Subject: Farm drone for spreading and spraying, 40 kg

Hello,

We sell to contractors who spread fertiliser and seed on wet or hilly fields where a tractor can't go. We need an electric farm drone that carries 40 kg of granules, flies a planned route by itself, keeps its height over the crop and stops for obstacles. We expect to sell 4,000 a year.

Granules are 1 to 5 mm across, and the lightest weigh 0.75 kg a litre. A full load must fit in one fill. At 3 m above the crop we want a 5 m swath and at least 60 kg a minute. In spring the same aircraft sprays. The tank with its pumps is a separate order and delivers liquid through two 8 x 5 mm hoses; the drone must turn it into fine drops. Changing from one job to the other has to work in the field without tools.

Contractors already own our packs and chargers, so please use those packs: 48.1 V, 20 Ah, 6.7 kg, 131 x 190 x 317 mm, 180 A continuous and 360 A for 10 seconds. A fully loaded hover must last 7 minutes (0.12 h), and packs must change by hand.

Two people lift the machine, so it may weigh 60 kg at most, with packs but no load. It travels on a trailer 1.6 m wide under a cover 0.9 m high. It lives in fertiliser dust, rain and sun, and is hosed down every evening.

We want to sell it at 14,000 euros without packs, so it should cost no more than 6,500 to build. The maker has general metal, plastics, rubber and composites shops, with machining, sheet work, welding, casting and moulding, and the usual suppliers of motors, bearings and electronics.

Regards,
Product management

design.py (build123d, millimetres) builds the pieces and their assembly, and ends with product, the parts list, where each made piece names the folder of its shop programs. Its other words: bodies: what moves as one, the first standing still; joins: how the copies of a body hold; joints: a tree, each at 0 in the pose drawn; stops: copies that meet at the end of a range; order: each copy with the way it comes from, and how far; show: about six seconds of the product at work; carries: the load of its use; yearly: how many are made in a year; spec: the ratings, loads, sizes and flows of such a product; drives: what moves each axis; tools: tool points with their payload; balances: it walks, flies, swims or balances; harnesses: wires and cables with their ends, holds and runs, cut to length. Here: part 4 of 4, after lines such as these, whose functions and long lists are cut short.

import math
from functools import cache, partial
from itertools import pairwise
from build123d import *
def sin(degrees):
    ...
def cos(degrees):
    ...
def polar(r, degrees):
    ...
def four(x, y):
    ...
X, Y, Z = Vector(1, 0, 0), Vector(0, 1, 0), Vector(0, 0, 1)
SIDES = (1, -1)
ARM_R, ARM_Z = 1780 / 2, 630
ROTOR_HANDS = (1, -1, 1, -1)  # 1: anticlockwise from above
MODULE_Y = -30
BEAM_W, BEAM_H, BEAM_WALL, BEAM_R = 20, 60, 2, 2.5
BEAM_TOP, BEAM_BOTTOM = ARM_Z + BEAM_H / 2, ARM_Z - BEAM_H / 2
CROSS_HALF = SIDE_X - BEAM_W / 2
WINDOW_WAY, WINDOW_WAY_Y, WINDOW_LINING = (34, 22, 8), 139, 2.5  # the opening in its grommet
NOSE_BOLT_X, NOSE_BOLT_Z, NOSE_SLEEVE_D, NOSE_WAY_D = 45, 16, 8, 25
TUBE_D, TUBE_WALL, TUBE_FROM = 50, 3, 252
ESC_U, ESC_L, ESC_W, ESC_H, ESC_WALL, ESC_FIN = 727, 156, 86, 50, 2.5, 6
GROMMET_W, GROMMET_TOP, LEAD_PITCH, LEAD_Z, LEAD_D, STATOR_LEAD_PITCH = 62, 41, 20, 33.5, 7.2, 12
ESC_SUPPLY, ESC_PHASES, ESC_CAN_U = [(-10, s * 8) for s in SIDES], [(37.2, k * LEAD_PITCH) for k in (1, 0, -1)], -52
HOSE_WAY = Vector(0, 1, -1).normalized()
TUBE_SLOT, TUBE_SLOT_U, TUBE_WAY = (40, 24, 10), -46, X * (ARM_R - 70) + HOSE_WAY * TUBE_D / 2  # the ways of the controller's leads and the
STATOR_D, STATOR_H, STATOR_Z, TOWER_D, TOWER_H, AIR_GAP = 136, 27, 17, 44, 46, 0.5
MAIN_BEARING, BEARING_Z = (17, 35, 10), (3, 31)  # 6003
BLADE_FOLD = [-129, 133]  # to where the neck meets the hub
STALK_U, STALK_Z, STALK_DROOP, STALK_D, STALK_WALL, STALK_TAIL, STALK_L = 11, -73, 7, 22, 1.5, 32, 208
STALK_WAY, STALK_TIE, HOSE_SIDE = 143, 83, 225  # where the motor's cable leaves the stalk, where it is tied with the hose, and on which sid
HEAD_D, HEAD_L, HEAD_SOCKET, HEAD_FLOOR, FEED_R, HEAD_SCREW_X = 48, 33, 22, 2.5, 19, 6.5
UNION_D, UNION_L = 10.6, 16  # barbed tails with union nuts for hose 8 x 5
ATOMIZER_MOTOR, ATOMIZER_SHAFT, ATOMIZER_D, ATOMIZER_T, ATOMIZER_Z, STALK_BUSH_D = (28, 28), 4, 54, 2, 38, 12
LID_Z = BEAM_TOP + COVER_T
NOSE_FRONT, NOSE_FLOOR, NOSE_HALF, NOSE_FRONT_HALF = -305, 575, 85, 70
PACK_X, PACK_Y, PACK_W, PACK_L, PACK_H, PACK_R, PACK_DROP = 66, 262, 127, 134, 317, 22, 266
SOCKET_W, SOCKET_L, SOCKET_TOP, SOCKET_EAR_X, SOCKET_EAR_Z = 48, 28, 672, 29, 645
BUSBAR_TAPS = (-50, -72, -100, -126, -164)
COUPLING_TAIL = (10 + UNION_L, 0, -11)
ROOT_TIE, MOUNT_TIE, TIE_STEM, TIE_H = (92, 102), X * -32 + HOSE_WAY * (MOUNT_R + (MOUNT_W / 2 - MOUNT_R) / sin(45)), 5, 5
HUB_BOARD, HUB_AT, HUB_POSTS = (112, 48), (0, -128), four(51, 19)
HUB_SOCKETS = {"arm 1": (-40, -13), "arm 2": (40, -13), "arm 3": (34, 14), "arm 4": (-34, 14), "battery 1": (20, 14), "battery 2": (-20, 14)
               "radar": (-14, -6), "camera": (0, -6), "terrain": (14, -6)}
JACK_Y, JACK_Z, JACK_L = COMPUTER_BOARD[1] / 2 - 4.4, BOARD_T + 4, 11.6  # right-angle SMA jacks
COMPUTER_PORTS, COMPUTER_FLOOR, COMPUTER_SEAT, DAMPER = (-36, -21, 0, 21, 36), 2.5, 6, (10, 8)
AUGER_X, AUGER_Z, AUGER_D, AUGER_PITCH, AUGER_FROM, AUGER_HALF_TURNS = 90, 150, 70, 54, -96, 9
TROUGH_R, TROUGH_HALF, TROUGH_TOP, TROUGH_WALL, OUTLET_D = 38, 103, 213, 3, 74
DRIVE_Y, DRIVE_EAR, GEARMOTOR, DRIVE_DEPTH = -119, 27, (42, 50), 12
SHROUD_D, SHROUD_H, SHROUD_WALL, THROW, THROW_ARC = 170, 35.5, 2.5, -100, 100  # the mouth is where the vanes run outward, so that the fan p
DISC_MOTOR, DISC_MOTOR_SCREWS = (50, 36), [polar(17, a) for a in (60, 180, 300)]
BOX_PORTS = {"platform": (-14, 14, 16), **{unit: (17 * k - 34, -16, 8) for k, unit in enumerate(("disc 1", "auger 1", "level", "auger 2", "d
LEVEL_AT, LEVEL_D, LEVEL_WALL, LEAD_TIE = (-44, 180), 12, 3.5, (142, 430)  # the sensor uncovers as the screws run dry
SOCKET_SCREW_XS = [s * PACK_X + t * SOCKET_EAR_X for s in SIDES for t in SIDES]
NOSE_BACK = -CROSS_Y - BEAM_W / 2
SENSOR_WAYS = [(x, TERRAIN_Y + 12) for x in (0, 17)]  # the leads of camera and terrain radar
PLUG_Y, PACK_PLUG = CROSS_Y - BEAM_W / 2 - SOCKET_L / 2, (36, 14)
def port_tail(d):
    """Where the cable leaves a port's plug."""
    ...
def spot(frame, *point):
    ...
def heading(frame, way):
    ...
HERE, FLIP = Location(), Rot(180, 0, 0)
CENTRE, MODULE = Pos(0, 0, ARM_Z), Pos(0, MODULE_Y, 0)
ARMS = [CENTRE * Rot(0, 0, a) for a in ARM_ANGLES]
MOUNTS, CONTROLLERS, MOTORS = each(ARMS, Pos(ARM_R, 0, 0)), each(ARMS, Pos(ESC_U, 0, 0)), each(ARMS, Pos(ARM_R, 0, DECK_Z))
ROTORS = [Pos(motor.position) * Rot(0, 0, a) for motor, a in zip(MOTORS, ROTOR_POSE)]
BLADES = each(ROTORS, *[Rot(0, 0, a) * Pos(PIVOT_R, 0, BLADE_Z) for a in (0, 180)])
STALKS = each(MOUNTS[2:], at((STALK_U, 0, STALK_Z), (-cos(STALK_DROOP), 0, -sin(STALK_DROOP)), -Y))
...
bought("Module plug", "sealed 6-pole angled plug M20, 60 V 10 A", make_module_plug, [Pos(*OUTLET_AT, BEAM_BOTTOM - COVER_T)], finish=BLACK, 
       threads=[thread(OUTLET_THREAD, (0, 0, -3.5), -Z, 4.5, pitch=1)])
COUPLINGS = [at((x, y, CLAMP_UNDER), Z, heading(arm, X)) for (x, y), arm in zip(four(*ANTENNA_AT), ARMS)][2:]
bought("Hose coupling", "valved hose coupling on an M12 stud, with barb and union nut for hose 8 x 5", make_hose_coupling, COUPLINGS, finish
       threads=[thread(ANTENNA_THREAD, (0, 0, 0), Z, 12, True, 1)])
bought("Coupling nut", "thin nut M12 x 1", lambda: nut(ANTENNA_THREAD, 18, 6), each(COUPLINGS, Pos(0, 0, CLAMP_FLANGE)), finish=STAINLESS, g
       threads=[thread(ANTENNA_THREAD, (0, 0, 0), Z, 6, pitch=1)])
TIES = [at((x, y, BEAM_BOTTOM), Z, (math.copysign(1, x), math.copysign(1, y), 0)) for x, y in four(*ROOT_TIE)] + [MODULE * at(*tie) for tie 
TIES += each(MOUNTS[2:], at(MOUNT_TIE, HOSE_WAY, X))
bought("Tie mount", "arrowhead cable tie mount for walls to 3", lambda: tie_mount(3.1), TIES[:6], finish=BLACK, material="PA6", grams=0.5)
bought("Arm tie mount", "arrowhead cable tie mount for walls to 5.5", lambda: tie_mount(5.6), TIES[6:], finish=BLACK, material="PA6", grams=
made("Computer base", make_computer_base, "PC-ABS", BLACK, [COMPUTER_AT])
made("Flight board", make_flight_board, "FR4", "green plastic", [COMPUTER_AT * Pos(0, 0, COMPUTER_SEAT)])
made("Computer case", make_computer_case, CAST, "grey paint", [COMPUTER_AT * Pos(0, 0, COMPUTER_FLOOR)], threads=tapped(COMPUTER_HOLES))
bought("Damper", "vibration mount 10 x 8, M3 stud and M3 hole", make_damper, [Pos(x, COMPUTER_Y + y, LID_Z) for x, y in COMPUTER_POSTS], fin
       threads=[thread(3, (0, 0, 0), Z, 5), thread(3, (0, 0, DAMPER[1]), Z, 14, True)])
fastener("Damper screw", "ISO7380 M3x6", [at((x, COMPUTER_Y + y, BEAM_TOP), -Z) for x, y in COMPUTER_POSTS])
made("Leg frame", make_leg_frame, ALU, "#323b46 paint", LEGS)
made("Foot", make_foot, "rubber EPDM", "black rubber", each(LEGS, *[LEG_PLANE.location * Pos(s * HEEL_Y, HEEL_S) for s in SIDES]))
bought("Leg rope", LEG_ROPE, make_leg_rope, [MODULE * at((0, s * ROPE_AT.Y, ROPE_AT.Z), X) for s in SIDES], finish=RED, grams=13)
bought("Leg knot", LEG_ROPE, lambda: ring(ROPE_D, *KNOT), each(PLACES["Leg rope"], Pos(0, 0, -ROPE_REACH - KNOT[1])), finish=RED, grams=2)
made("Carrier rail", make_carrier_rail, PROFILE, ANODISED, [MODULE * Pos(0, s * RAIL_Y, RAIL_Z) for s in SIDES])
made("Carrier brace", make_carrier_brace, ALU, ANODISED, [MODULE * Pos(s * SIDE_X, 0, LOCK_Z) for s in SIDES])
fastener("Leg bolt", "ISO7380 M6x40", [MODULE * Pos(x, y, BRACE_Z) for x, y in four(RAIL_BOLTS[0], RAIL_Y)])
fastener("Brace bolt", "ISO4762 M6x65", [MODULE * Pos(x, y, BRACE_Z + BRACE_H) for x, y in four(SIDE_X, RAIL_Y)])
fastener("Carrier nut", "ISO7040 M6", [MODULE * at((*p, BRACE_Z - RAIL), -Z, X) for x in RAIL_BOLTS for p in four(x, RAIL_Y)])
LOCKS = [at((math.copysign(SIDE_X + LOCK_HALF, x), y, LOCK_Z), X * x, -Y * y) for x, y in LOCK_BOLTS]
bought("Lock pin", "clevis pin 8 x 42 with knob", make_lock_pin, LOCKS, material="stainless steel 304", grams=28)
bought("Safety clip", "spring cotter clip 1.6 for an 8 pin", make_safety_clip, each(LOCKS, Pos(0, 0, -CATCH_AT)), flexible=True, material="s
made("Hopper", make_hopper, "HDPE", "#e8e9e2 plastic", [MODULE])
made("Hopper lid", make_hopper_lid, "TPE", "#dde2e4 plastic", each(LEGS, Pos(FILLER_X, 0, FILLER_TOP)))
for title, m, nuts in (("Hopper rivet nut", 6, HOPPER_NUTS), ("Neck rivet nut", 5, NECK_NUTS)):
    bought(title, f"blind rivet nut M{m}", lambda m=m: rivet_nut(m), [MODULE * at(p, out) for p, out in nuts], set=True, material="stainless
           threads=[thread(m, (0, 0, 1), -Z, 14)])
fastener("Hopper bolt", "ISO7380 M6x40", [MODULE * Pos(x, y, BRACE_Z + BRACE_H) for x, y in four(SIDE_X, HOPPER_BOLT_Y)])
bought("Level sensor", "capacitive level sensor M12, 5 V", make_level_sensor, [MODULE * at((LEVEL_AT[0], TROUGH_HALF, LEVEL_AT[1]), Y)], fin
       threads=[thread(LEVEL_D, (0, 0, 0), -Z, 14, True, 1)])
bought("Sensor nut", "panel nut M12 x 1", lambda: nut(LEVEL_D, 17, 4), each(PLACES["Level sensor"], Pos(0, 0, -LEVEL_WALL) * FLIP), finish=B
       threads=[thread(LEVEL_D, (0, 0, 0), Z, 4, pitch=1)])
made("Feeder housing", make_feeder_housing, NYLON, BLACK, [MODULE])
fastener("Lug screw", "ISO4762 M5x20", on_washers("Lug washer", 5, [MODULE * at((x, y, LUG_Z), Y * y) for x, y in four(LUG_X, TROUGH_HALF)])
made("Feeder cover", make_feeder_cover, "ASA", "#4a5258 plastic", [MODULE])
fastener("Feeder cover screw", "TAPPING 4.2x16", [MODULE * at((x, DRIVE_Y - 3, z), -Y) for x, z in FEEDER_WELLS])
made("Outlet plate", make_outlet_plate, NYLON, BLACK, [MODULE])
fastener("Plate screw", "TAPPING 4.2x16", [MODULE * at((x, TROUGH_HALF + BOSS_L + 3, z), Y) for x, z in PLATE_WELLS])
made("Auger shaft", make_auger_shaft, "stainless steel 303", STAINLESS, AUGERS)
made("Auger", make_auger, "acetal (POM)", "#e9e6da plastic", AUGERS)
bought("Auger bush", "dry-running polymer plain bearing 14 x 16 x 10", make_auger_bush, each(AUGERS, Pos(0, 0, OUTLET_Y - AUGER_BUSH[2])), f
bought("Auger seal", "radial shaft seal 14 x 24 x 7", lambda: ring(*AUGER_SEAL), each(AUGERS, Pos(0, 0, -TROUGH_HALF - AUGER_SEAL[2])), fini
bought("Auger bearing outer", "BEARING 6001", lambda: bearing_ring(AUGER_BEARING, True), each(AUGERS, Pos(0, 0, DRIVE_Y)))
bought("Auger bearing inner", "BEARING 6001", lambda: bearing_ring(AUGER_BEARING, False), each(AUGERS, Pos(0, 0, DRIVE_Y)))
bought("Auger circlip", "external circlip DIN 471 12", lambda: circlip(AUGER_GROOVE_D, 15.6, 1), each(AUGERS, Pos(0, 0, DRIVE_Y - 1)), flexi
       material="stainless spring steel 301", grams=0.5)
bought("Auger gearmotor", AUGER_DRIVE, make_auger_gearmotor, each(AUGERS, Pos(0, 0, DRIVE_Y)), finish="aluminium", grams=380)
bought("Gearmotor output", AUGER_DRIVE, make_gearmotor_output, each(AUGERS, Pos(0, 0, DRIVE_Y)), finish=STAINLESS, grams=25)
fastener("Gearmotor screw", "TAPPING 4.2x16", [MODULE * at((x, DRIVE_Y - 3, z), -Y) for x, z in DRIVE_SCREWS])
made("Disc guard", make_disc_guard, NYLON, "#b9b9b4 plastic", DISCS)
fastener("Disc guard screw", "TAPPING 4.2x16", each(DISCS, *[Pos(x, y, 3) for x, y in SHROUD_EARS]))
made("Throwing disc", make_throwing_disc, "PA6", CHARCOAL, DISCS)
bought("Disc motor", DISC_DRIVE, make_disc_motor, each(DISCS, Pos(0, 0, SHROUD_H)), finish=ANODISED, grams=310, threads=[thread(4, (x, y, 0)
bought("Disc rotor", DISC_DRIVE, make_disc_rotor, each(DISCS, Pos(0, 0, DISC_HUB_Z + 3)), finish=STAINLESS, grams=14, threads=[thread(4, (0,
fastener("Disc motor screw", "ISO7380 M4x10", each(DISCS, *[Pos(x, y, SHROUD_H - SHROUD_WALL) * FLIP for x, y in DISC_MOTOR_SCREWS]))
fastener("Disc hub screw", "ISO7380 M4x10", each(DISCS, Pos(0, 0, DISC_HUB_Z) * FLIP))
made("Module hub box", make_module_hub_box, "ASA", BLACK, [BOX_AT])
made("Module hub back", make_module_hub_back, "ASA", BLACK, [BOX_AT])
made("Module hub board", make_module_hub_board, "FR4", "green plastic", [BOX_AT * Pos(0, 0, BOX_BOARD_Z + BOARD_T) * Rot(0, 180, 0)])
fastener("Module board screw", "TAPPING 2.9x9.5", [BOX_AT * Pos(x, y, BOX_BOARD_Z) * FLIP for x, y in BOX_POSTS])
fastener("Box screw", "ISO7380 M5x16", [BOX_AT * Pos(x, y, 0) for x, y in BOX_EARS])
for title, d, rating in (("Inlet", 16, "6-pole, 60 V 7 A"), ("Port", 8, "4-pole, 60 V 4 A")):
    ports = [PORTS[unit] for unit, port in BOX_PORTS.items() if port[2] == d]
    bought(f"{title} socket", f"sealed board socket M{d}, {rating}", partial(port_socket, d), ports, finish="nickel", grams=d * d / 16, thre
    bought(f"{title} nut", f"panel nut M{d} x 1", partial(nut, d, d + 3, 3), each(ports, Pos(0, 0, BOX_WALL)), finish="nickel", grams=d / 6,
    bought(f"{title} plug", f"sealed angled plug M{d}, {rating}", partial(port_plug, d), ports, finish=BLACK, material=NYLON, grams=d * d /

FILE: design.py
# ---- Wiring
# 48 V: two packs in parallel, each with its own switch and fuse, through their sockets to the two busbars. They give 360 A, and 720 A for 10 s;
#   loaded hover takes 260 A (285 A when they are low), the rotors' rated point 350 A, and full thrust on all four 700 A.
#   Rotors 1 to 4: 62 A each on AWG 6 to a controller on the arm, and the stator's three AWG 6 leads, all on ring lugs. The windings carry 107 A in hover
#   (87 A rms a lead), 131 A at rated and 229 A at peak torque. No brake or encoder: the controller reads the windings.
#   Power board, 12 A behind a fuse of 15 A at the busbar: fuses of 3.15 A for each atomizer, and of 10 A for the module outlet.
#   Module hub, 8 A: a fuse of 4 A for each of two feed screws and two throwing discs; their drivers are in the motors. It makes 5 V for the level sensor.
# 12 V, two rails of 1 A from the power board, through the signal hub: A for the front radar, B for terrain radar and camera; either keeps the flight computer alive.
# Three CAN buses of 250 kbit/s leave the flight computer: one for the rotors alone, one for sensors and packs, one for the module and the atomizers.
# Each rotor also has a throttle line of its own, which it follows if its bus fails.
# There is no stop button: the drives halt on the remote's stop or when commands fail, and the packs' switches cut them.

HUB_REFS = {unit: f"J{k}" for k, unit in enumerate(HUB_SOCKETS, 3)}
SUPPLY_CORES = [("+12V_A", "red"), ("CANH", "white"), ("CANL", "blue"), ("GND", "black"), ("+12V_B", "red")]
COMPUTER_CORES = [*SUPPLY_CORES, ("SENSOR_H", "white"), ("SENSOR_L", "green"), ("ROTOR_H", "white"), ("ROTOR_L", "brown"), ("GND", "black"), *[(f"PWM{k + 1}", "yellow") for k in range(4)]]
OUTLET_CORES = [("MODULE", "red"), ("MODULE", "red"), ("CANH", "white"), ("GND", "black"), ("GND", "black"), ("CANL", "blue")]
INSIDE, UNDER_LID = "Terminal screw-1", BEAM_TOP - 10  # the step at which the centre is wired, and the height at which light leads cross it


def socket(board, ref, **more):
    return {"board": board, "ref": ref, **more}


def hub_socket(unit):
    return socket("Signal hub board-1", HUB_REFS[unit], keyed="numbered sleeve")


def over_hub(unit, z):
    return Vector(*HUB_AT, z) + Vector(HUB_SOCKETS[unit])


def end(copy, by, frame, point, way, **more):
    return {"on": copy, "by": by, "at": spot(frame, *point), "out": heading(frame, way), **more}


def terminal(pole, tap, side):
    copy = copies("Terminal screw", share=pole, of=2)[tap]
    return end(copy, "ring M5", HERE, TAPS[len(BUSBAR_TAPS) * pole + tap], X * side, row=Z, after=copy)


def board_terminal(k, j, way):
    """Screwed up on the bench, with the controller's open side up."""
    copy = copies("Board terminal screw", share=k, of=4)[j]
    return end(copy, "ring M5", PLACES["Board terminal screw"][5 * k + j], (0, 0, 0), way, row=-Z, after=copy, fitted_in_place=True)


def port(unit, kind):
    k, d = list(PORTS).index(unit), BOX_PORTS[unit][2]
    plug = copies("Inlet plug", "Port plug")[k]
    return end(copies("Inlet socket", "Port socket")[k], kind, PORTS[unit], port_tail(d), X, drawn=plug, after=plug, keyed="numbered sleeve")


def tie(k, bundle):
    return {"tie": copies("Tie mount", "Arm tie mount")[k], "at": spot(TIES[k], 0, 0, TIE_H + bundle / 2), "along": heading(TIES[k], X)}


def cable(kind, d, first, second, cores):
    return {"kind": kind, "d": d, "from": first, "to": second, "cores": [[net, str(a), str(b), colour, amps] for net, a, b, colour, amps in cores]}


def bus_cores(bus, first=None, amps=0.05):
    """In the pin order of a DroneCAN socket."""
    cores = [(first, "red", amps), (f"{bus}_H", "white", 0.05), (f"{bus}_L", "blue", 0.05), ("GND", "black", amps)]
    return [(net, pin, pin, *rest) for pin, (net, *rest) in enumerate(cores, 1) if net]


def drive_cable(first, second, feed, amps):
    cores = [(feed, "red", amps), ("CANH", "white", 0.05), ("GND", "black", amps), ("CANL", "blue", 0.05)]
    return cable("4x0.25 twisted flex cable", 4, first, second, [(net, pin, pin, *rest) for pin, (net, *rest) in enumerate(cores, 1)])


def pin_for_pin(nets, size, amps):
    return [[net, f"a.{pin}", f"b.{pin}", f"{size} {colour}", amps if colour in ("red", "black") else 0.05] for pin, (net, colour) in enumerate(nets, 1)]


def lead(name, after, a, b, via, cover=None, **more):
    """A harness of one run."""
    run = ["a", *via, "b"]
    return {"name": name, "after": after, "ends": {"a": a, "b": b}, "runs": [{"via": run, "cover": cover} if cover else run], **more}


def arm_harness(k):
    (sx, sy), arm, unit = four(1, 1)[k], ARMS[k], f"arm {k + 1}"
    plus, minus = terminal(0, (3, 4, 0, 1)[k], sx), terminal(1, (4, 3, 1, 0)[k], sx)
    lugs = {name: board_terminal(k, j, Vector(polar(1, 180 + 10 * SIDES[j]))) for j, name in enumerate(("in", "out"))}
    window = {"by": "glue", "on": f"Window grommet-{k + 1}", "at": (sx * (CROSS_HALF - WINDOW_LINING / 2), sy * (WINDOW_WAY_Y - 1), ARM_Z - 3), "along": (sx * cos(35), sy * sin(35), 0)}
    return {"name": f"Arm {k + 1}", "after": INSIDE,
            "ends": {"plus": plus, "minus": minus, "hub": hub_socket(unit), **lugs, "can": socket(f"Controller board-{k + 1}", "J6", after=lugs["in"]["on"])},
            "holds": {"root": tie(k, 14.4), "window": window, "fork": {"at": spot(arm, ESC_U - 110, 0, 0), "along": heading(arm, X)}},
            "runs": [["plus", (160, 104, 77, 120)[k], "root"], ["minus", (81, 140, 130, 85)[k], "root"],
                     ["hub", *([275, over_hub(unit, 640), (sx * 45, -60, UNDER_LID), (sx * 55, 20, UNDER_LID)] if sy > 0 else [185, over_hub(unit, 640), (sx * 40, -85, UNDER_LID), (sx * 55, -65, 630)]), "root"],
                     {"via": ["root", 59, "window", 440, spot(arm, TUBE_FROM, 0, -4), "fork"], "cover": "braid"},
                     ["fork", 97, "in"], ["fork", 97, "out"], ["fork", 80, "can"]],
            "wires": [["+48V", "plus.1", "in.1", "AWG6 silicone red", 62], ["GND", "minus.1", "out.1", "AWG6 silicone black", 62]],
            "cables": [cable("4x0.14 twisted screened cable", 3.4, "hub", "can", bus_cores("ROTOR", f"PWM{k + 1}>PWM"))]}


def phase_lead(k, j):
    v, net = -ESC_PHASES[j][1], "UVW"[j]
    grip = {"by": f"Lead grommet-{k + 1}", "at": spot(CONTROLLERS[k], ESC_L / 2, v, LEAD_Z), "along": heading(ARMS[k], X)}
    return lead(f"Motor {k + 1} {net}", f"@controller {k + 1}", board_terminal(k, j + 2, X),
                end(f"Stator-{k + 1}", "lead", MOTORS[k], (-55, v * STATOR_LEAD_PITCH / LEAD_PITCH, STATOR_Z - 3.5), -Z), [30, "grip", 56], holds={"grip": grip},
                wires=[[net, "a.1", "b.1", "AWG6 silicone black", 87]])


def atomizer_harness(k):
    """The motor's cable runs inside the arm; the hose stays outside, away from the electrics."""
    sx, arm, stalk, head = SIDES[k], ARMS[k + 2], STALKS[k], HEADS[k]
    beside = partial(polar, degrees=HOSE_SIDE)
    wraps = {name: {"by": "tape", "on": f"Arm tube-{k + 3}", "at": spot(arm, u, 0, -TUBE_D / 2 - 4), "along": heading(arm, X)} for name, u in (("inner", 400), ("middle", 510), ("outer", 620))}
    return {"name": f"Atomizer {k + 1}", "after": INSIDE,
            "ends": {"board": socket("Power board-1", f"J{k + 3}", keyed="numbered sleeve", fitted_in_place=True), "coupling": end(f"Hose coupling-{k + 1}", "fitting", COUPLINGS[k], COUPLING_TAIL, X),
                     "motor": end(f"Atomizer motor-{k + 1}", "lead", head, (0, 0, HEAD_FLOOR), -Z), "barb": end(f"Hose tail-{k + 1}", "fitting", head, (FEED_R, 0, -UNION_L), -Z)},
            "holds": {**wraps, "mount": tie(k + 6, 12.6), "tie": {"tie": f"Stalk tube-{k + 1}", "at": spot(stalk, *beside(STALK_D / 2 + 6), STALK_TIE), "along": heading(stalk, Z)}},
            "runs": [["board", *([980, (-80, 50, UNDER_LID), (60, 85, UNDER_LID)] if sx > 0 else [830, (-104, 60, UNDER_LID)]), (sx * CROSS_HALF, WINDOW_WAY_Y - 8, ARM_Z + 8),
                      spot(arm, TUBE_FROM, -sx * 11, 7), spot(arm, 450, -sx * 14, -5), spot(arm, ESC_U - 55, -sx * 8, -14), spot(arm, *(TUBE_WAY - X * 25 - HOSE_WAY * 18)),
                      spot(arm, *(TUBE_WAY - HOSE_WAY * 2)), "mount"],
                     ["coupling", 135, "inner", 111, "middle", 111, "outer", 252, spot(arm, *(X * ESC_U + HOSE_WAY * 43)), "mount"],
                     {"via": ["mount", 180, spot(arm, ARM_R + 15, 34, -55), spot(arm, ARM_R - 10, 26, STALK_Z - 10), "tie"], "cover": "braid"}, {"via": ["tie", 111, "barb"], "cover": "braid"},
                     ["tie", 139, spot(stalk, *beside(STALK_D / 2 - 1), STALK_WAY), "motor"]],
            "cables": [drive_cable("board", "motor", f"SPRAY{k + 1}", 1.5), {"kind": "black PU hose 8x5", "d": 8, "from": "coupling", "to": "barb"}]}


def antenna_lead(k):
    (sx, sy), port = four(1, 1)[k], (0, 4, 3, 1)[k]
    x, wall = COMPUTER_PORTS[port], sx * (CROSS_HALF - 1)
    via = [255 if sy < 0 else 220, (x, -10, LID_Z + 18), (x, 22, UNDER_LID + 6), (sx * 80, 14 if sy < 0 else 45, UNDER_LID + 4), *[(sx * 120, -30, UNDER_LID)] * (sy < 0), "tape",
           160, (sx * 124, sy * 115, 642), (sx * CROSS_HALF, sy * (WINDOW_WAY_Y - 14), ARM_Z + 4), (sx * 195, sy * 128, 628)]
    return lead(f"Antenna {k + 1}", INSIDE, end("Flight board-1", "SMA", COMPUTER_AT, (x, JACK_Y + JACK_L, COMPUTER_SEAT + JACK_Z), Y, after="Top screw-1", keyed="numbered sleeve"),
                end(copies("RTK antenna", "Radio antenna")[k], "lead", ANTENNAS[k], (0, 0, -12), -Z), via,
                holds={"tape": {"by": "tape", "on": f"Side beam-{1 + (sx < 0)}", "at": (wall, sy * 85, UNDER_LID - 3), "along": Y * sy}}, cables=[{"kind": "coax", "d": 1.8, "from": "a", "to": "b"}])


def sensor_lead(unit, start, via):
    x, z = polar(NOSE_WAY_D / 2 - 2, 4 * HUB_SOCKETS[unit][0] - 90)
    beam = {"by": "glue", "on": "Front beam-1", "at": (x, NOSE_BACK + BEAM_WALL / 2, ARM_Z + z), "along": Y}
    return lead(f"{unit.capitalize()} lead", INSIDE, start, hub_socket(unit), [*via, "beam", 66], holds={"beam": beam},
                cables=[cable("4x0.14 twisted cable", 3.4, "a", "b", bus_cores("SENSOR", f"FEED{HUB_REFS[unit][1:]}", 0.5))])

def battery_lead(k):
    s, unit = SIDES[k], f"battery {k + 1}"
    return lead(f"Battery {k + 1} data", INSIDE, hub_socket(unit), end(f"Battery socket-{k + 1}", "lead", HERE, (s * (PACK_X - 16), PLUG_Y - SOCKET_L / 2, UNDER_LID - 2), -Y),
                [295, over_hub(unit, 638), (s * 22, -75, UNDER_LID), (s * 32, 60, UNDER_LID)], cables=[cable("3x0.14 twisted screened cable", 3, "a", "b", bus_cores("SENSOR"))])


def feed_harness():
    motors = {f"motor {k + 1}": end(f"Auger gearmotor-{k + 1}", "lead", AUGERS[k], (s * (1 - GEARMOTOR[0] / 2), 0, DRIVE_Y - 36), X * -s) for k, s in enumerate(SIDES)}
    plugs = {"auger 1": port("auger 1", "M8 4"), "auger 2": port("auger 2", "M8 4"), "level": port("level", "M8 4")}
    return {"name": "Feeder", "after": "Port plug-1", "ends": {**motors, **plugs, "sensor": end("Level sensor-1", "lead", PLACES["Level sensor"][0], (0, 0, 8), Z)},
            "holds": {"keel": tie(5, 8.6), "fork": {"at": spot(MODULE, 0, -TROUGH_HALF, AUGER_Z), "along": -Y}},
            "runs": [*[[plug, 145, "keel"] for plug in plugs], ["keel", 110, spot(MODULE, LEVEL_AT[0], 132, 200), "sensor"],
                     {"via": ["keel", 330, spot(MODULE, 0, 130, 190), spot(MODULE, 0, TROUGH_HALF - 10, AUGER_Z), "fork"], "cover": "braid"}, *[["fork", 95, motor] for motor in motors]],
            "cables": [*[drive_cable(f"auger {k}", f"motor {k}", f"AUGER{k}", 1.6) for k in (1, 2)],
                       cable("3x0.14 cable", 3, "level", "sensor", [("+5V", 2, 1, "brown", 0.02), ("LEVEL", 4, 2, "black", 0.01), ("GND", 3, 3, "blue", 0.02)])]}


def disc_lead(k):
    out = Vector(-SIDES[k], 0, 2).normalized()
    motor = end(f"Disc motor-{k + 1}", "lead", HERE, spot(DISCS[k], 0, 0, SHROUD_H + 22) + out * DISC_MOTOR[0] / 2, out)
    return lead(f"Throwing disc {k + 1}", "Port plug-1", port(f"disc {k + 1}", "M8 4"), motor, [190], cables=[drive_cable("a", "b", f"DISC{k + 1}", 2.5)])


OUTLET = PLACES["Module socket"][0]
HARNESSES = [
    *map(arm_harness, range(4)), *[phase_lead(k, j) for k in range(4) for j in range(3)], *map(atomizer_harness, range(2)),
    sensor_lead("radar", end("Front radar-1", "lead", RADAR_AT, (0, 0, 0), -Z), [128]),
    sensor_lead("camera", end("Camera-1", "lead", CAMERA_AT, (0, -4, 0), -Z), [165, (*SENSOR_WAYS[0], NOSE_FLOOR)]),
    sensor_lead("terrain", end("Terrain radar-1", "lead", HERE, (*SENSOR_WAYS[1], NOSE_FLOOR), Z), [135]),
    {"name": "Board supply", "after": INSIDE,
     "ends": {"plus": end("Fuse screw-1", "ring M5", PLACES["Fuse screw"][0], (0, 0, 0), -Y, row=Z), "minus": terminal(1, 2, -1), "board": socket("Power board-1", "J1")},
     "runs": [["plus", 60, "board"], ["minus", 70, "board"]], "wires": [["+48V", "plus.1", "board.2", "AWG16 silicone red", 12], ["GND", "minus.1", "board.1", "AWG16 silicone black", 12]]},
    lead("Hub supply", INSIDE, socket("Power board-1", "J5"), socket("Signal hub board-1", "J1"), [110], "twisted", wires=pin_for_pin(SUPPLY_CORES, "AWG22 silicone", 1.4)),
    lead("Module outlet", INSIDE, socket("Power board-1", "J2"), end("Module socket-1", "lead", OUTLET, (0, 0, 10), Z), [205, (0, 8, 644)], "braid", wires=pin_for_pin(OUTLET_CORES, "AWG20 silicone", 4)),
    *map(battery_lead, range(2)), *map(antenna_lead, range(4)),
    lead("Flight computer", INSIDE, socket("Signal hub board-1", "J2"), socket("Flight board-1", "J1", after="Top screw-1"), [250, (0, -90, UNDER_LID), (0, -5, UNDER_LID + 2), (0, 12, LID_Z + 4)], "braid",
         wires=pin_for_pin(COMPUTER_CORES, "AWG28 silicone", 0.3)),
    lead("Module lead", "Port plug-1", end("Module socket-1", "M17 6", OUTLET, (0, 30, -28), Y, drawn="Module plug-1", after="Module plug-1"), port("platform", "M17 6"),
         [235, (110, 125, 535), (135, 180, 490), "tie", 150], holds={"tie": tie(4, 7)},
         cables=[cable("6x0.5 twisted flex cable", 6.6, "a", "b", [(net, pin, pin, colour, 0.05 if "CAN" in net else 4) for pin, (net, colour) in enumerate(OUTLET_CORES, 1)])]),
    feed_harness(), *map(disc_lead, range(2))]


# ---- What moves, what is joined, and the order of assembly

def put(names, way, travel=40):
    return {"put": names, "from": Vector(way), "travel": travel}


def put_each(name, travel=30, only=slice(None)):
    """Screws, nuts and pins, each along its own axis."""
    ways = {}
    for copy, place in list(zip(copies(name), PLACES[name]))[only]:
        ways.setdefault(tuple(round(c, 6) for c in heading(place, Z)), []).append(copy)
    return [put(names, way, travel) for way, names in ways.items()]


def group(name, *steps):
    return {"group": name, "steps": list(steps)}


BODIES, JOINTS, STOPS, DRIVES, JOINS = {"airframe": []}, [], [], [], []


def hinge(name, on, members, place, axis=Z, **more):
    BODIES[name] = members
    JOINTS.append(dict(name=name, type="hinge", on=on, moves=name, at=place.position, axis=heading(place, axis), **more))


def drive(name, by, rated, peak, rpm):
    DRIVES.append(dict(joint=name, by=by, rated=rated, peak=peak, speed=6 * rpm, brake=False))


def blades_of(k):
    return copies("Blade CCW" if ROTOR_HANDS[k] > 0 else "Blade CW", share=k // 2, of=2)


def rotor_unit(k):
    """Joints and joins of a rotor; gives the steps that build its motor, and those for its propeller."""
    own, name = partial(copies, share=k, of=4), f"rotor {k + 1}"
    outer, inner, plates, washers = own("Motor bearing outer"), own("Motor bearing inner"), own("Hub plate"), own("Blade washer")
    hinge(name, "airframe", own("Motor bell", "Magnet ring", "Motor shaft", "Motor bearing inner", "Shaft spacer", "Shaft retainer", "Retainer screw", "Hub plate", "Hub post", "Hub screw",
                                "Blade bush", "Blade washer", "Blade wave washer", "Blade bolt", "Blade nut"), ROTORS[k] * Pos(0, 0, BEARING_Z[1]), Z * ROTOR_HANDS[k])
    drive(name, own("Stator", "Magnet ring"), 16, 28, 2700)  # the propeller asks the rated torque at 2090 rpm, 3.5 kW
    for j, copy in enumerate(blades_of(k)):
        hinge(f"blade {k + 1}{'ab'[j]}", name, [copy], BLADES[2 * k + j], Z * ROTOR_HANDS[k], range=BLADE_FOLD, holds_by=[washers[2 * j + 1], copy])
    JOINS.extend([[*own("Stator", "Motor base"), "glue"], [*own("Magnet ring", "Motor bell"), "glue"], [*own("Motor shaft", "Motor bell"), "press"],
                  *[[copy, *own("Motor base"), "press"] for copy in outer], *[[copy, *own("Motor shaft"), "press"] for copy in inner]])  # seats K7 and k5 are drawn at the bearing's size
    motor = group(f"motor {k + 1}", {"put": own("Motor base")}, put([outer[0], inner[0]], Z, 50), put(own("Bearing spacer"), Z), put(own("Shaft spacer"), Z), put([outer[1], inner[1]], Z),
                  put(own("Circlip"), Z), put(own("Stator"), Z), group(f"bell {k + 1}", {"put": own("Motor bell")}, put(own("Motor shaft"), Z, 70), put(own("Magnet ring"), -Z)),
                  put([f"@bell {k + 1}"], Z, 60), put(own("Shaft retainer"), -Z), put(own("Retainer screw"), -Z))
    propeller = group(f"propeller {k + 1}", {"put": plates[:1]}, put(own("Blade bolt"), -Z), put(own("Hub post", "Blade bush"), Z), put(washers[::2], Z), put(blades_of(k), Z), put(washers[1::2], Z),
                      put(own("Blade wave washer"), Z), put(plates[1:], Z), put(own("Blade nut"), Z))
    return motor, [propeller, put([f"@propeller {k + 1}"], Z), put(own("Hub screw"), Z)]


def stalk_unit(k):
    own, name = partial(copies, share=k, of=2), f"stalk {k + 1}"
    along, across = heading(STALKS[k], Z), heading(STALKS[k], X)
    hinge(name, "airframe", own("Stalk tube", "Tube plug", "Cable bush", "Saddle washer", "Atomizer head", "Hose tail", "Atomizer motor", "Atomizer screw"), STALKS[k], X, range=[0, 90 - STALK_DROOP],
          holds_by=[own("Saddle washer")[0], *own("Stalk fork")])
    STOPS.extend({"joint": name, "at": angle, "between": [*own("Stalk tube"), pin]} for angle, pin in zip((0, 90 - STALK_DROOP), own("Stop pin")))
    hinge(f"atomizer {k + 1}", name, own("Atomizer rotor", "Atomizer disc", "Atomizer nut"), HEADS[k] * Pos(0, 0, HEAD_FLOOR + ATOMIZER_MOTOR[1]))
    drive(f"atomizer {k + 1}", own("Atomizer motor", "Atomizer rotor"), 0.04, 0.1, 16000)
    JOINS.extend([*[[pin, *own("Stalk fork"), "press"] for pin in own("Stop pin")],  # the pins are 0.5 larger before they are driven in
                  [*own("Atomizer head", "Stalk tube"), "glue"], [*own("Cable bush", "Stalk tube"), "snap"]])
    return [put(own("Arm tie mount"), heading(TIES[k + 6], Z)), put(own("Stalk fork"), -Z, 50), put(own("Fork bolt"), -across, 80), put(own("Fork nut"), across),
            group(name, {"put": own("Atomizer head")}, put(own("Atomizer motor", "Atomizer rotor"), along), put(own("Atomizer screw", "Hose tail"), -along), put(own("Atomizer disc"), along),
                  put(own("Atomizer nut"), along), put(own("Stalk tube"), -along), put(own("Tube plug"), -along), *put_each("Cable bush", only=slice(k, k + 1)),
                  *put_each("Saddle washer", only=slice(2 * k, 2 * k + 2))),
            put([f"@{name}"], -Z), put(own("Stalk bolt"), across, 50), put(own("Stalk nut"), -across), put(own("Stop pin"), across)]


def arm_unit(k, motor):
    """An arm is built with its drive and its clamp, slid onto its corner of the frame, and bolted there before the next."""
    own, out = partial(copies, share=k, of=4), heading(ARMS[k], X)
    bolts = (slice(0, 3), slice(3, 6), slice(6, 7), slice(7, 8))[k]
    upper, lower = (f"Root clamp {hands[k % 2]}-{k + 1}" for hands in ("AB", "BA"))
    bush, corner = copies("Blind bush", "Arm bush")[k], [j + 1 for j, p in enumerate(NUT_BOLTS) if Vector(p).normalized().dot(out) > 0.7]
    coupling = [put([f"Hose coupling-{k - 1}"], -Z), put([f"Coupling nut-{k - 1}"], Z)] * (k > 1)
    JOINS.extend([[*own("Light lens", "Controller case"), "glue"], [*own("Lead grommet", "Controller case"), "glue"], [*own("Saddle liner", "Controller saddle"), "glue"],
                  [bush, *own("Arm tube"), "snap"], *[[copy, *own("Controller board"), "solder"] for copy in own("Board terminal")],
                  [*own("Thermal pad", "Controller case"), "glue"]])  # the pad is only tacky, and the board presses it
    arm = group(f"arm {k + 1}", {"put": own("Motor mount")}, put(own("Arm tube"), -out, 110), *put_each("Mount bolt", 80, bolts), *put_each("Mount nut", only=bolts),
                put([bush], heading(TUBE_BUSHES[k], Z)), put(own("Controller seal"), Z), motor,
                group(f"controller {k + 1}", {"put": own("Controller board")}, put(own("Board terminal"), -Z), put(own("Thermal pad"), Z), put(own("Controller case"), Z, 60),
                      put(own("Light lens"), Z), put(own("Controller board screw"), -Z, 60), put(own("Lead grommet"), -Z, 60), put(own("Board terminal screw"), -Z, 60)),
                put([f"@motor {k + 1}", f"@controller {k + 1}"], Z, 60), put(own("Motor screw"), -Z, 100), put(own("Saddle liner"), -Z), put(own("Controller saddle"), -Z),
                put(own("Saddle screw"), -Z), put(own("Arm guard"), out), put(own("Guard screw"), out, 60), *(stalk_unit(k - 2) if k > 1 else []),
                group(f"lower half {k + 1}", {"put": [lower]}, *coupling), put([f"@lower half {k + 1}"], -Z),
                group(f"upper half {k + 1}", {"put": [upper]}, put([copies("RTK antenna", "Radio antenna")[k]], Z), put(own("Antenna nut"), -Z)), put([f"@upper half {k + 1}"], Z),
                put(own("Clamp bolt"), Z, 60), put(own("Clamp nut"), -Z))
    return [arm, put([f"@arm {k + 1}"], out, 90), put([f"Frame bolt-{j}" for j in corner], Z, 90), put([f"Frame nut-{j}" for j in corner], -Z)]


def spreader_unit(k):
    """Gives the steps for one feed screw with its drive, and those for its throwing disc."""
    own = partial(copies, share=k, of=2)
    hinge(f"feed screw {k + 1}", "airframe", own("Auger shaft", "Auger", "Auger bearing inner", "Auger circlip", "Gearmotor output"), AUGERS[k] * Pos(0, 0, DRIVE_Y),
          -Z)  # clockwise from behind, which feeds toward the discs
    drive(f"feed screw {k + 1}", own("Auger gearmotor", "Gearmotor output"), 2, 5, 300)
    hinge(f"throwing disc {k + 1}", "airframe", own("Disc rotor", "Throwing disc", "Disc hub screw"), DISCS[k] * Pos(0, 0, SHROUD_H), Z * -SIDES[k])
    drive(f"throwing disc {k + 1}", own("Disc motor", "Disc rotor"), 0.35, 0.9, 3000)
    JOINS.extend([[*own("Auger", "Auger shaft"), "overmould"], [*own("Auger bearing inner", "Auger shaft"), "press"],
                  *[[copy, "Feeder housing-1", "press"] for copy in own("Auger bearing outer", "Auger seal")], [*own("Auger bush"), "Outlet plate-1", "press"]])
    auger = [put(own("Auger seal"), -Y), put(own("Auger bearing outer", "Auger bearing inner"), -Y),
             group(f"auger {k + 1}", {"put": own("Auger shaft")}, put(own("Auger"), Y, 270)),  # it is moulded on the shaft, not slid on
             put([f"@auger {k + 1}"], Y, 310), put(own("Auger circlip"), -Y),
             put(own("Auger gearmotor", "Gearmotor output"), -Y), put(own("Gearmotor screw"), -Y, 70)]
    disc = [group(f"thrower {k + 1}", {"put": own("Disc guard")}, put(own("Disc motor", "Disc rotor"), Y), put(own("Disc motor screw"), -Y, 50), put(own("Throwing disc"), -Y),
                  put(own("Disc hub screw"), -Y)), put([f"@thrower {k + 1}"], Y, 80), put(own("Disc guard screw"), Y, 60)]
    return auger, disc


MOTOR_STEPS, PROPELLER_STEPS = zip(*map(rotor_unit, range(4)))
AUGER_STEPS, DISC_STEPS = zip(*map(spreader_unit, range(2)))
ARM_STEPS = [arm_unit(k, motor) for k, motor in enumerate(MOTOR_STEPS)]
CORNER_BEAMS = [f"Side beam-{1 + (x < 0)}" for x, _ in four(1, 1)]
NUT_BEAMS = [*CORNER_BEAMS, "Front beam-1", "Rear beam-1"] * 2 + ["Rear beam-1"] * len(SOCKET_SCREW_XS)
JOINS += [*[[copy, "Hopper-1", "crimp"] for copy in copies("Hopper rivet nut", "Neck rivet nut")],
          *[[*pair, "crimp"] for pair in zip(copies("Beam rivet nut"), NUT_BEAMS)],  # rivet nuts are upset behind the wall
          *[[*pair, "snap"] for pair in zip(copies("Tie mount", "Arm tie mount"), ["Belly cover-1"] * 4 + ["Hopper-1"] * 2 + copies("Motor mount")[2:])],
          *[[*pair, "glue"] for pair in zip(copies("Window grommet", "Belly gasket", "Top gasket", "Module hub back"), CORNER_BEAMS + copies("Belly cover", "Top cover", "Module hub box"))],
          *[[copy, "Module hub board-1", "solder"] for copy in copies("Inlet socket", "Port socket")],
          *[[copy, "Hopper-1", "snap"] for copy in copies("Hopper lid")],
          *[[rope, leg, "glue"] for rope in copies("Leg rope") for leg in copies("Leg frame")],  # sealant fills the holes
          *[[*pair, "glue"] for pair in zip(copies("Leg knot"), copies("Leg rope"))],  # a drop locks the knot
          *[[copy, "Battery bay-1", "snap"] for copy in copies("Battery")],  # the pack's own sprung latch, which its handle draws in
          *[[copy, f"Leg frame-{k // 2 + 1}", join] for k, copy in enumerate(copies("Foot")) for join in ("snap", "glue")],
          *[[clip, pin, "snap"] for clip, pin in zip(copies("Safety clip"), copies("Lock pin"))]]

MODULE_ORDER = [
    {"put": ["Hopper-1"]}, *put_each("Hopper rivet nut"), *put_each("Neck rivet nut"), *put_each("Tie mount", only=slice(4, 6)),
    put(copies("Carrier brace"), Z), *put_each("Hopper bolt", 50), put(["Carrier rail-1"], Y), put(["Carrier rail-2"], -Y),
    put(["Leg frame-1"], X, 80), put(["Leg frame-2"], -X, 80), put(copies("Leg bolt", "Brace bolt"), Z, 70), put(copies("Foot"), -Z),
    *[{"put": [copy], "path": [Z * -15, Y * math.copysign(60, place.position.Y)]} for copy, place in zip(copies("Carrier nut"), PLACES["Carrier nut"])],
    group("feeder", {"put": ["Feeder housing-1"]}, *put_each("Level sensor"), *put_each("Sensor nut"), *sum(AUGER_STEPS, []), put(["Feeder cover-1"], -Y, 80),
          *put_each("Feeder cover screw", 80)),
    put(["@feeder"], -Z, 60), *put_each("Lug washer"), *put_each("Lug screw"),
    group("outlet", {"put": ["Outlet plate-1"]}, put(copies("Auger bush"), -Y)), put(["@outlet"], Y, 60), *put_each("Plate screw", 70), *sum(DISC_STEPS, []),
    group("module hub", {"put": ["Module hub board-1"]}, put(copies("Inlet socket", "Port socket"), Y), put(["Module hub box-1"], Y), put(copies("Inlet nut", "Port nut"), Y),
          *put_each("Module board screw"), put(["Module hub back-1"], -Y)),
    put(["@module hub"], Y), *put_each("Box screw"), put(copies("Inlet plug", "Port plug"), Y), put(copies("Hopper lid"), Z),
    put(copies("Leg rope"), X, 620), put(copies("Leg knot"), -X),
    put(copies("Lock fork"), Z), *put_each("Lock pin", 50), *[put([copy], heading(lock, X), 25) for copy, lock in zip(copies("Safety clip"), LOCKS)]]
PLATFORM_ORDER = [
    {"put": ["Front beam-1"]}, put(["Side beam-2"], -X), *ARM_STEPS[0], put(["Side beam-1"], X), *ARM_STEPS[1], put(["Rear beam-1"], Z, 70), *ARM_STEPS[2], *ARM_STEPS[3],
    *put_each("Beam rivet nut"), *[put([copy], heading(place, -Z), 30) for copy, place in zip(copies("Window grommet"), PLACES["Window grommet"])],
    put(["Guard bar-1"], -Z), *put_each("Frame bolt", 90, slice(len(NUT_BOLTS), None)),
    put(["Battery bay-1"], Z, 120), *put_each("Bay washer"), *put_each("Bay bolt", 90), *put_each("Bay nut"),
    put(copies("Battery socket"), -Y), *put_each("Socket screw"),
    group("nose", {"put": ["Nose housing-1"]}, put(["Front radar-1"], -Y), *put_each("Radar screw"), put(["Terrain radar-1"], -Z), *put_each("Terrain screw"),
          put(["Camera-1"], -Y), *put_each("Camera screw")), put(copies("Nose sleeve"), -Y), put(["@nose"], -Y), *put_each("Nose bolt", 40), *put_each("Nose washer"), *put_each("Nose nut"),
    group("belly", {"put": ["Belly cover-1"]}, put(["Belly gasket-1"], Z), put(["Power board-1", "Signal hub board-1", "Fuse pillar-1"], Z), *put_each("Board screw"),
          *put_each("Pillar screw"), put(["Module socket-1"], -Z), *put_each("Socket nut"), *put_each("Tie mount", only=slice(4))),
    put(["@belly"], -Z), *put_each("Belly screw"), put(["Busbar-2"], Z, 70), put(copies("Busbar screw", "Busbar foot screw", "Terminal screw", share=1, of=2), Z, 70),
    put(["Busbar-1"], Z, 70), put(["Supply fuse-1"], Z), put([*copies("Busbar screw", "Busbar foot screw", "Terminal screw", of=2), "Fuse screw-1"], Z, 70),
    group("flight computer", {"put": ["Computer base-1"]}, put(["Flight board-1"], Z), put(["Computer case-1"], Z), put(copies("Damper"), -Z), put(["Top cover-1"], -Z),
          *put_each("Damper screw"), put(["Top gasket-1"], -Z)),
    put(["@flight computer"], Z, 110), *put_each("Top screw"), put(["Nose cover-1"], Z, 90), *put_each("Nose cover screw"), put(copies("Handle"), Z), *put_each("Handle bolt", 80)]
# The forks are bolted to the platform while they are pinned to the module, which lines them up.
ORDER = [*MODULE_ORDER, group("platform", *PLATFORM_ORDER), put(["@platform"], Z, 120), *put_each("Lock bolt", 90), {"put": ["Module plug-1"], "path": [Z * -38, X * 120, Y * 60, X * 330]},
         *sum(PROPELLER_STEPS, []), put(copies("Battery"), Z, 290)]


def running(rotors, screws=0, discs=0, atomizers=0):
    turns = {"rotor": rotors, "feed screw": screws, "throwing disc": discs, "atomizer": atomizers}
    return {d["joint"]: 360 * turns[d["joint"][:-2]] for d in DRIVES}


SHOW = [{"move": running(2), "seconds": 1.5, "steady": True}, {"move": running(7, 2, 6), "seconds": 2.5, "steady": True},
        {"move": {**running(9, 2, 6), "stalk 1": 90 - STALK_DROOP, "stalk 2": 90 - STALK_DROOP}, "seconds": 1, "steady": True},
        {"move": running(12, 2, 6, 6), "seconds": 1.5, "steady": True}]

if __name__ == "__main__":
    assembly = Compound(children=[
        *placed("Side beam"),  # Side beam
        *placed("Front beam"),  # Front beam
        *placed("Rear beam"),  # Rear beam
        *placed("Root clamp A"),  # Root clamp A
        *placed("Root clamp B"),  # Root clamp B
        *placed("Lock fork"),  # Lock fork
        *placed("Handle"),  # Handle
        *placed("Guard bar"),  # Guard bar
        *placed("Frame bolt"),  # Frame bolt
        *placed("Lock bolt"),  # Lock bolt
        *placed("Frame nut"),  # Frame nut
        *placed("Clamp bolt"),  # Clamp bolt
        *placed("Clamp nut"),  # Clamp nut
        *placed("Handle bolt"),  # Handle bolt
        *placed("RTK antenna"),  # RTK antenna
        *placed("Radio antenna"),  # Radio antenna
        *placed("Antenna nut"),  # Antenna nut
        *placed("Beam rivet nut"),  # Beam rivet nut
        *placed("Arm tube"),  # Arm tube
        *placed("Blind bush"),  # Blind bush
        *placed("Arm bush"),  # Arm bush
        *placed("Motor mount"),  # Motor mount
        *placed("Arm guard"),  # Arm guard
        *placed("Guard screw"),  # Guard screw
        *placed("Mount bolt"),  # Mount bolt
        *placed("Mount nut"),  # Mount nut
        *placed("Controller case"),  # Controller case
        *placed("Controller saddle"),  # Controller saddle
        *placed("Controller seal"),  # Controller seal
        *placed("Saddle liner"),  # Saddle liner
        *placed("Controller board"),  # Controller board
        *placed("Board terminal"),  # Board terminal
        *placed("Board terminal screw"),  # Board terminal screw
        *placed("Thermal pad"),  # Thermal pad
        *placed("Light lens"),  # Light lens
        *placed("Lead grommet"),  # Lead grommet
        *placed("Controller board screw"),  # Controller board screw
        *placed("Saddle screw"),  # Saddle screw
        *placed("Motor base"),  # Motor base
        *placed("Motor screw"),  # Motor screw
        *placed("Stator"),  # Stator
        *placed("Magnet ring"),  # Magnet ring
        *placed("Motor bearing outer"),  # Motor bearing outer
        *placed("Motor bearing inner"),  # Motor bearing inner
        *placed("Bearing spacer"),  # Bearing spacer
        *placed("Circlip"),  # Circlip
        *placed("Motor bell"),  # Motor bell
        *placed("Motor shaft"),  # Motor shaft
        *placed("Shaft spacer"),  # Shaft spacer
        *placed("Shaft retainer"),  # Shaft retainer
        *placed("Retainer screw"),  # Retainer screw
        *placed("Hub plate"),  # Hub plate
        *placed("Hub post"),  # Hub post
        *placed("Hub screw"),  # Hub screw
        *placed("Blade CCW"),  # Blade CCW
        *placed("Blade CW"),  # Blade CW
        *placed("Blade bush"),  # Blade bush
        *placed("Blade washer"),  # Blade washer
        *placed("Blade wave washer"),  # Blade wave washer
        *placed("Blade bolt"),  # Blade bolt
        *placed("Blade nut"),  # Blade nut
        *placed("Stalk fork"),  # Stalk fork
        *placed("Fork bolt"),  # Fork bolt
        *placed("Fork nut"),  # Fork nut
        *placed("Stop pin"),  # Stop pin
        *placed("Stalk tube"),  # Stalk tube
        *placed("Tube plug"),  # Tube plug
        *placed("Cable bush"),  # Cable bush
        *placed("Saddle washer"),  # Saddle washer
        *placed("Stalk bolt"),  # Stalk bolt
        *placed("Stalk nut"),  # Stalk nut
        *placed("Atomizer head"),  # Atomizer head
        *placed("Hose tail"),  # Hose tail
        *placed("Atomizer motor"),  # Atomizer motor
        *placed("Atomizer rotor"),  # Atomizer rotor
        *placed("Atomizer screw"),  # Atomizer screw
        *placed("Atomizer disc"),  # Atomizer disc
        *placed("Atomizer nut"),  # Atomizer nut
        *placed("Belly cover"),  # Belly cover
        *placed("Top cover"),  # Top cover
        *placed("Belly gasket"),  # Belly gasket
        *placed("Top gasket"),  # Top gasket
        *placed("Window grommet"),  # Window grommet
        *placed("Nose cover"),  # Nose cover
        *placed("Nose housing"),  # Nose housing
        *placed("Belly screw"),  # Belly screw
        *placed("Top screw"),  # Top screw
        *placed("Nose cover screw"),  # Nose cover screw
        *placed("Nose sleeve"),  # Nose sleeve
        *placed("Nose bolt"),  # Nose bolt
        *placed("Nose washer"),  # Nose washer
        *placed("Nose nut"),  # Nose nut
        *placed("Front radar"),  # Front radar
        *placed("Radar screw"),  # Radar screw
        *placed("Terrain radar"),  # Terrain radar
        *placed("Terrain screw"),  # Terrain screw
        *placed("Camera"),  # Camera
        *placed("Camera screw"),  # Camera screw
        *placed("Battery bay"),  # Battery bay
        *placed("Bay washer"),  # Bay washer
        *placed("Bay bolt"),  # Bay bolt
        *placed("Bay nut"),  # Bay nut
        *placed("Battery"),  # Battery
        *placed("Battery socket"),  # Battery socket
        *placed("Socket screw"),  # Socket screw
        *placed("Busbar"),  # Busbar
        *placed("Busbar screw"),  # Busbar screw
        *placed("Terminal screw"),  # Terminal screw
        *placed("Supply fuse"),  # Supply fuse
        *placed("Fuse pillar"),  # Fuse pillar
        *placed("Pillar screw"),  # Pillar screw
        *placed("Fuse screw"),  # Fuse screw
        *placed("Busbar foot screw"),  # Busbar foot screw
        *placed("Power board"),  # Power board
        *placed("Signal hub board"),  # Signal hub board
        *placed("Board screw"),  # Board screw
        *placed("Module socket"),  # Module socket
        *placed("Socket nut"),  # Socket nut
        *placed("Module plug"),  # Module plug
        *placed("Hose coupling"),  # Hose coupling
        *placed("Coupling nut"),  # Coupling nut
        *placed("Tie mount"),  # Tie mount
        *placed("Arm tie mount"),  # Arm tie mount
        *placed("Computer base"),  # Computer base
        *placed("Flight board"),  # Flight board
        *placed("Computer case"),  # Computer case
        *placed("Damper"),  # Damper
        *placed("Damper screw"),  # Damper screw
        *placed("Leg frame"),  # Leg frame
        *placed("Foot"),  # Foot
        *placed("Leg rope"),  # Leg rope
        *placed("Leg knot"),  # Leg knot
        *placed("Carrier rail"),  # Carrier rail
        *placed("Carrier brace"),  # Carrier brace
        *placed("Leg bolt"),  # Leg bolt
        *placed("Brace bolt"),  # Brace bolt
        *placed("Carrier nut"),  # Carrier nut
        *placed("Lock pin"),  # Lock pin
        *placed("Safety clip"),  # Safety clip
        *placed("Hopper"),  # Hopper
        *placed("Hopper lid"),  # Hopper lid
        *placed("Hopper rivet nut"),  # Hopper rivet nut
        *placed("Neck rivet nut"),  # Neck rivet nut
        *placed("Hopper bolt"),  # Hopper bolt
        *placed("Level sensor"),  # Level sensor
        *placed("Sensor nut"),  # Sensor nut
        *placed("Feeder housing"),  # Feeder housing
        *placed("Lug washer"),  # Lug washer
        *placed("Lug screw"),  # Lug screw
        *placed("Feeder cover"),  # Feeder cover
        *placed("Feeder cover screw"),  # Feeder cover screw
        *placed("Outlet plate"),  # Outlet plate
        *placed("Plate screw"),  # Plate screw
        *placed("Auger shaft"),  # Auger shaft
        *placed("Auger"),  # Auger
        *placed("Auger bush"),  # Auger bush
        *placed("Auger seal"),  # Auger seal
        *placed("Auger bearing outer"),  # Auger bearing outer
        *placed("Auger bearing inner"),  # Auger bearing inner
        *placed("Auger circlip"),  # Auger circlip
        *placed("Auger gearmotor"),  # Auger gearmotor
        *placed("Gearmotor output"),  # Gearmotor output
        *placed("Gearmotor screw"),  # Gearmotor screw
        *placed("Disc guard"),  # Disc guard
        *placed("Disc guard screw"),  # Disc guard screw
        *placed("Throwing disc"),  # Throwing disc
        *placed("Disc motor"),  # Disc motor
        *placed("Disc rotor"),  # Disc rotor
        *placed("Disc motor screw"),  # Disc motor screw
        *placed("Disc hub screw"),  # Disc hub screw
        *placed("Module hub box"),  # Module hub box
        *placed("Module hub back"),  # Module hub back
        *placed("Module hub board"),  # Module hub board
        *placed("Module board screw"),  # Module board screw
        *placed("Box screw"),  # Box screw
        *placed("Inlet socket"),  # Inlet socket
        *placed("Inlet nut"),  # Inlet nut
        *placed("Inlet plug"),  # Inlet plug
        *placed("Port socket"),  # Port socket
        *placed("Port nut"),  # Port nut
        *placed("Port plug"),  # Port plug
    ])

product = {
    "name": "Agricultural quadcopter with spreading module",
    "yearly": 4000,
    "pieces": PIECES,
    "bodies": BODIES,
    "joins": JOINS,
    "joints": JOINTS,
    "stops": STOPS,
    "drives": DRIVES,
    "tools": [{"on": "Hopper-1", "at": [0, MODULE_Y, 400], "payload_kg": 40}],
    "balances": True,
    "harnesses": HARNESSES,
    "order": ORDER,
    "show": SHOW,
    "carries": [{"on": ["Hopper-1"], "newtons": 392}],
    "spec": {"grams": 51500, "volts": 48.1, "watts": 12500, "run_hours": 0.12,
             "loads": [{"on": copy, "newtons": 451, "way": Z, "at": motor.position} for copy, motor in zip(copies("Motor mount"), MOTORS)]},  # peak thrust
}
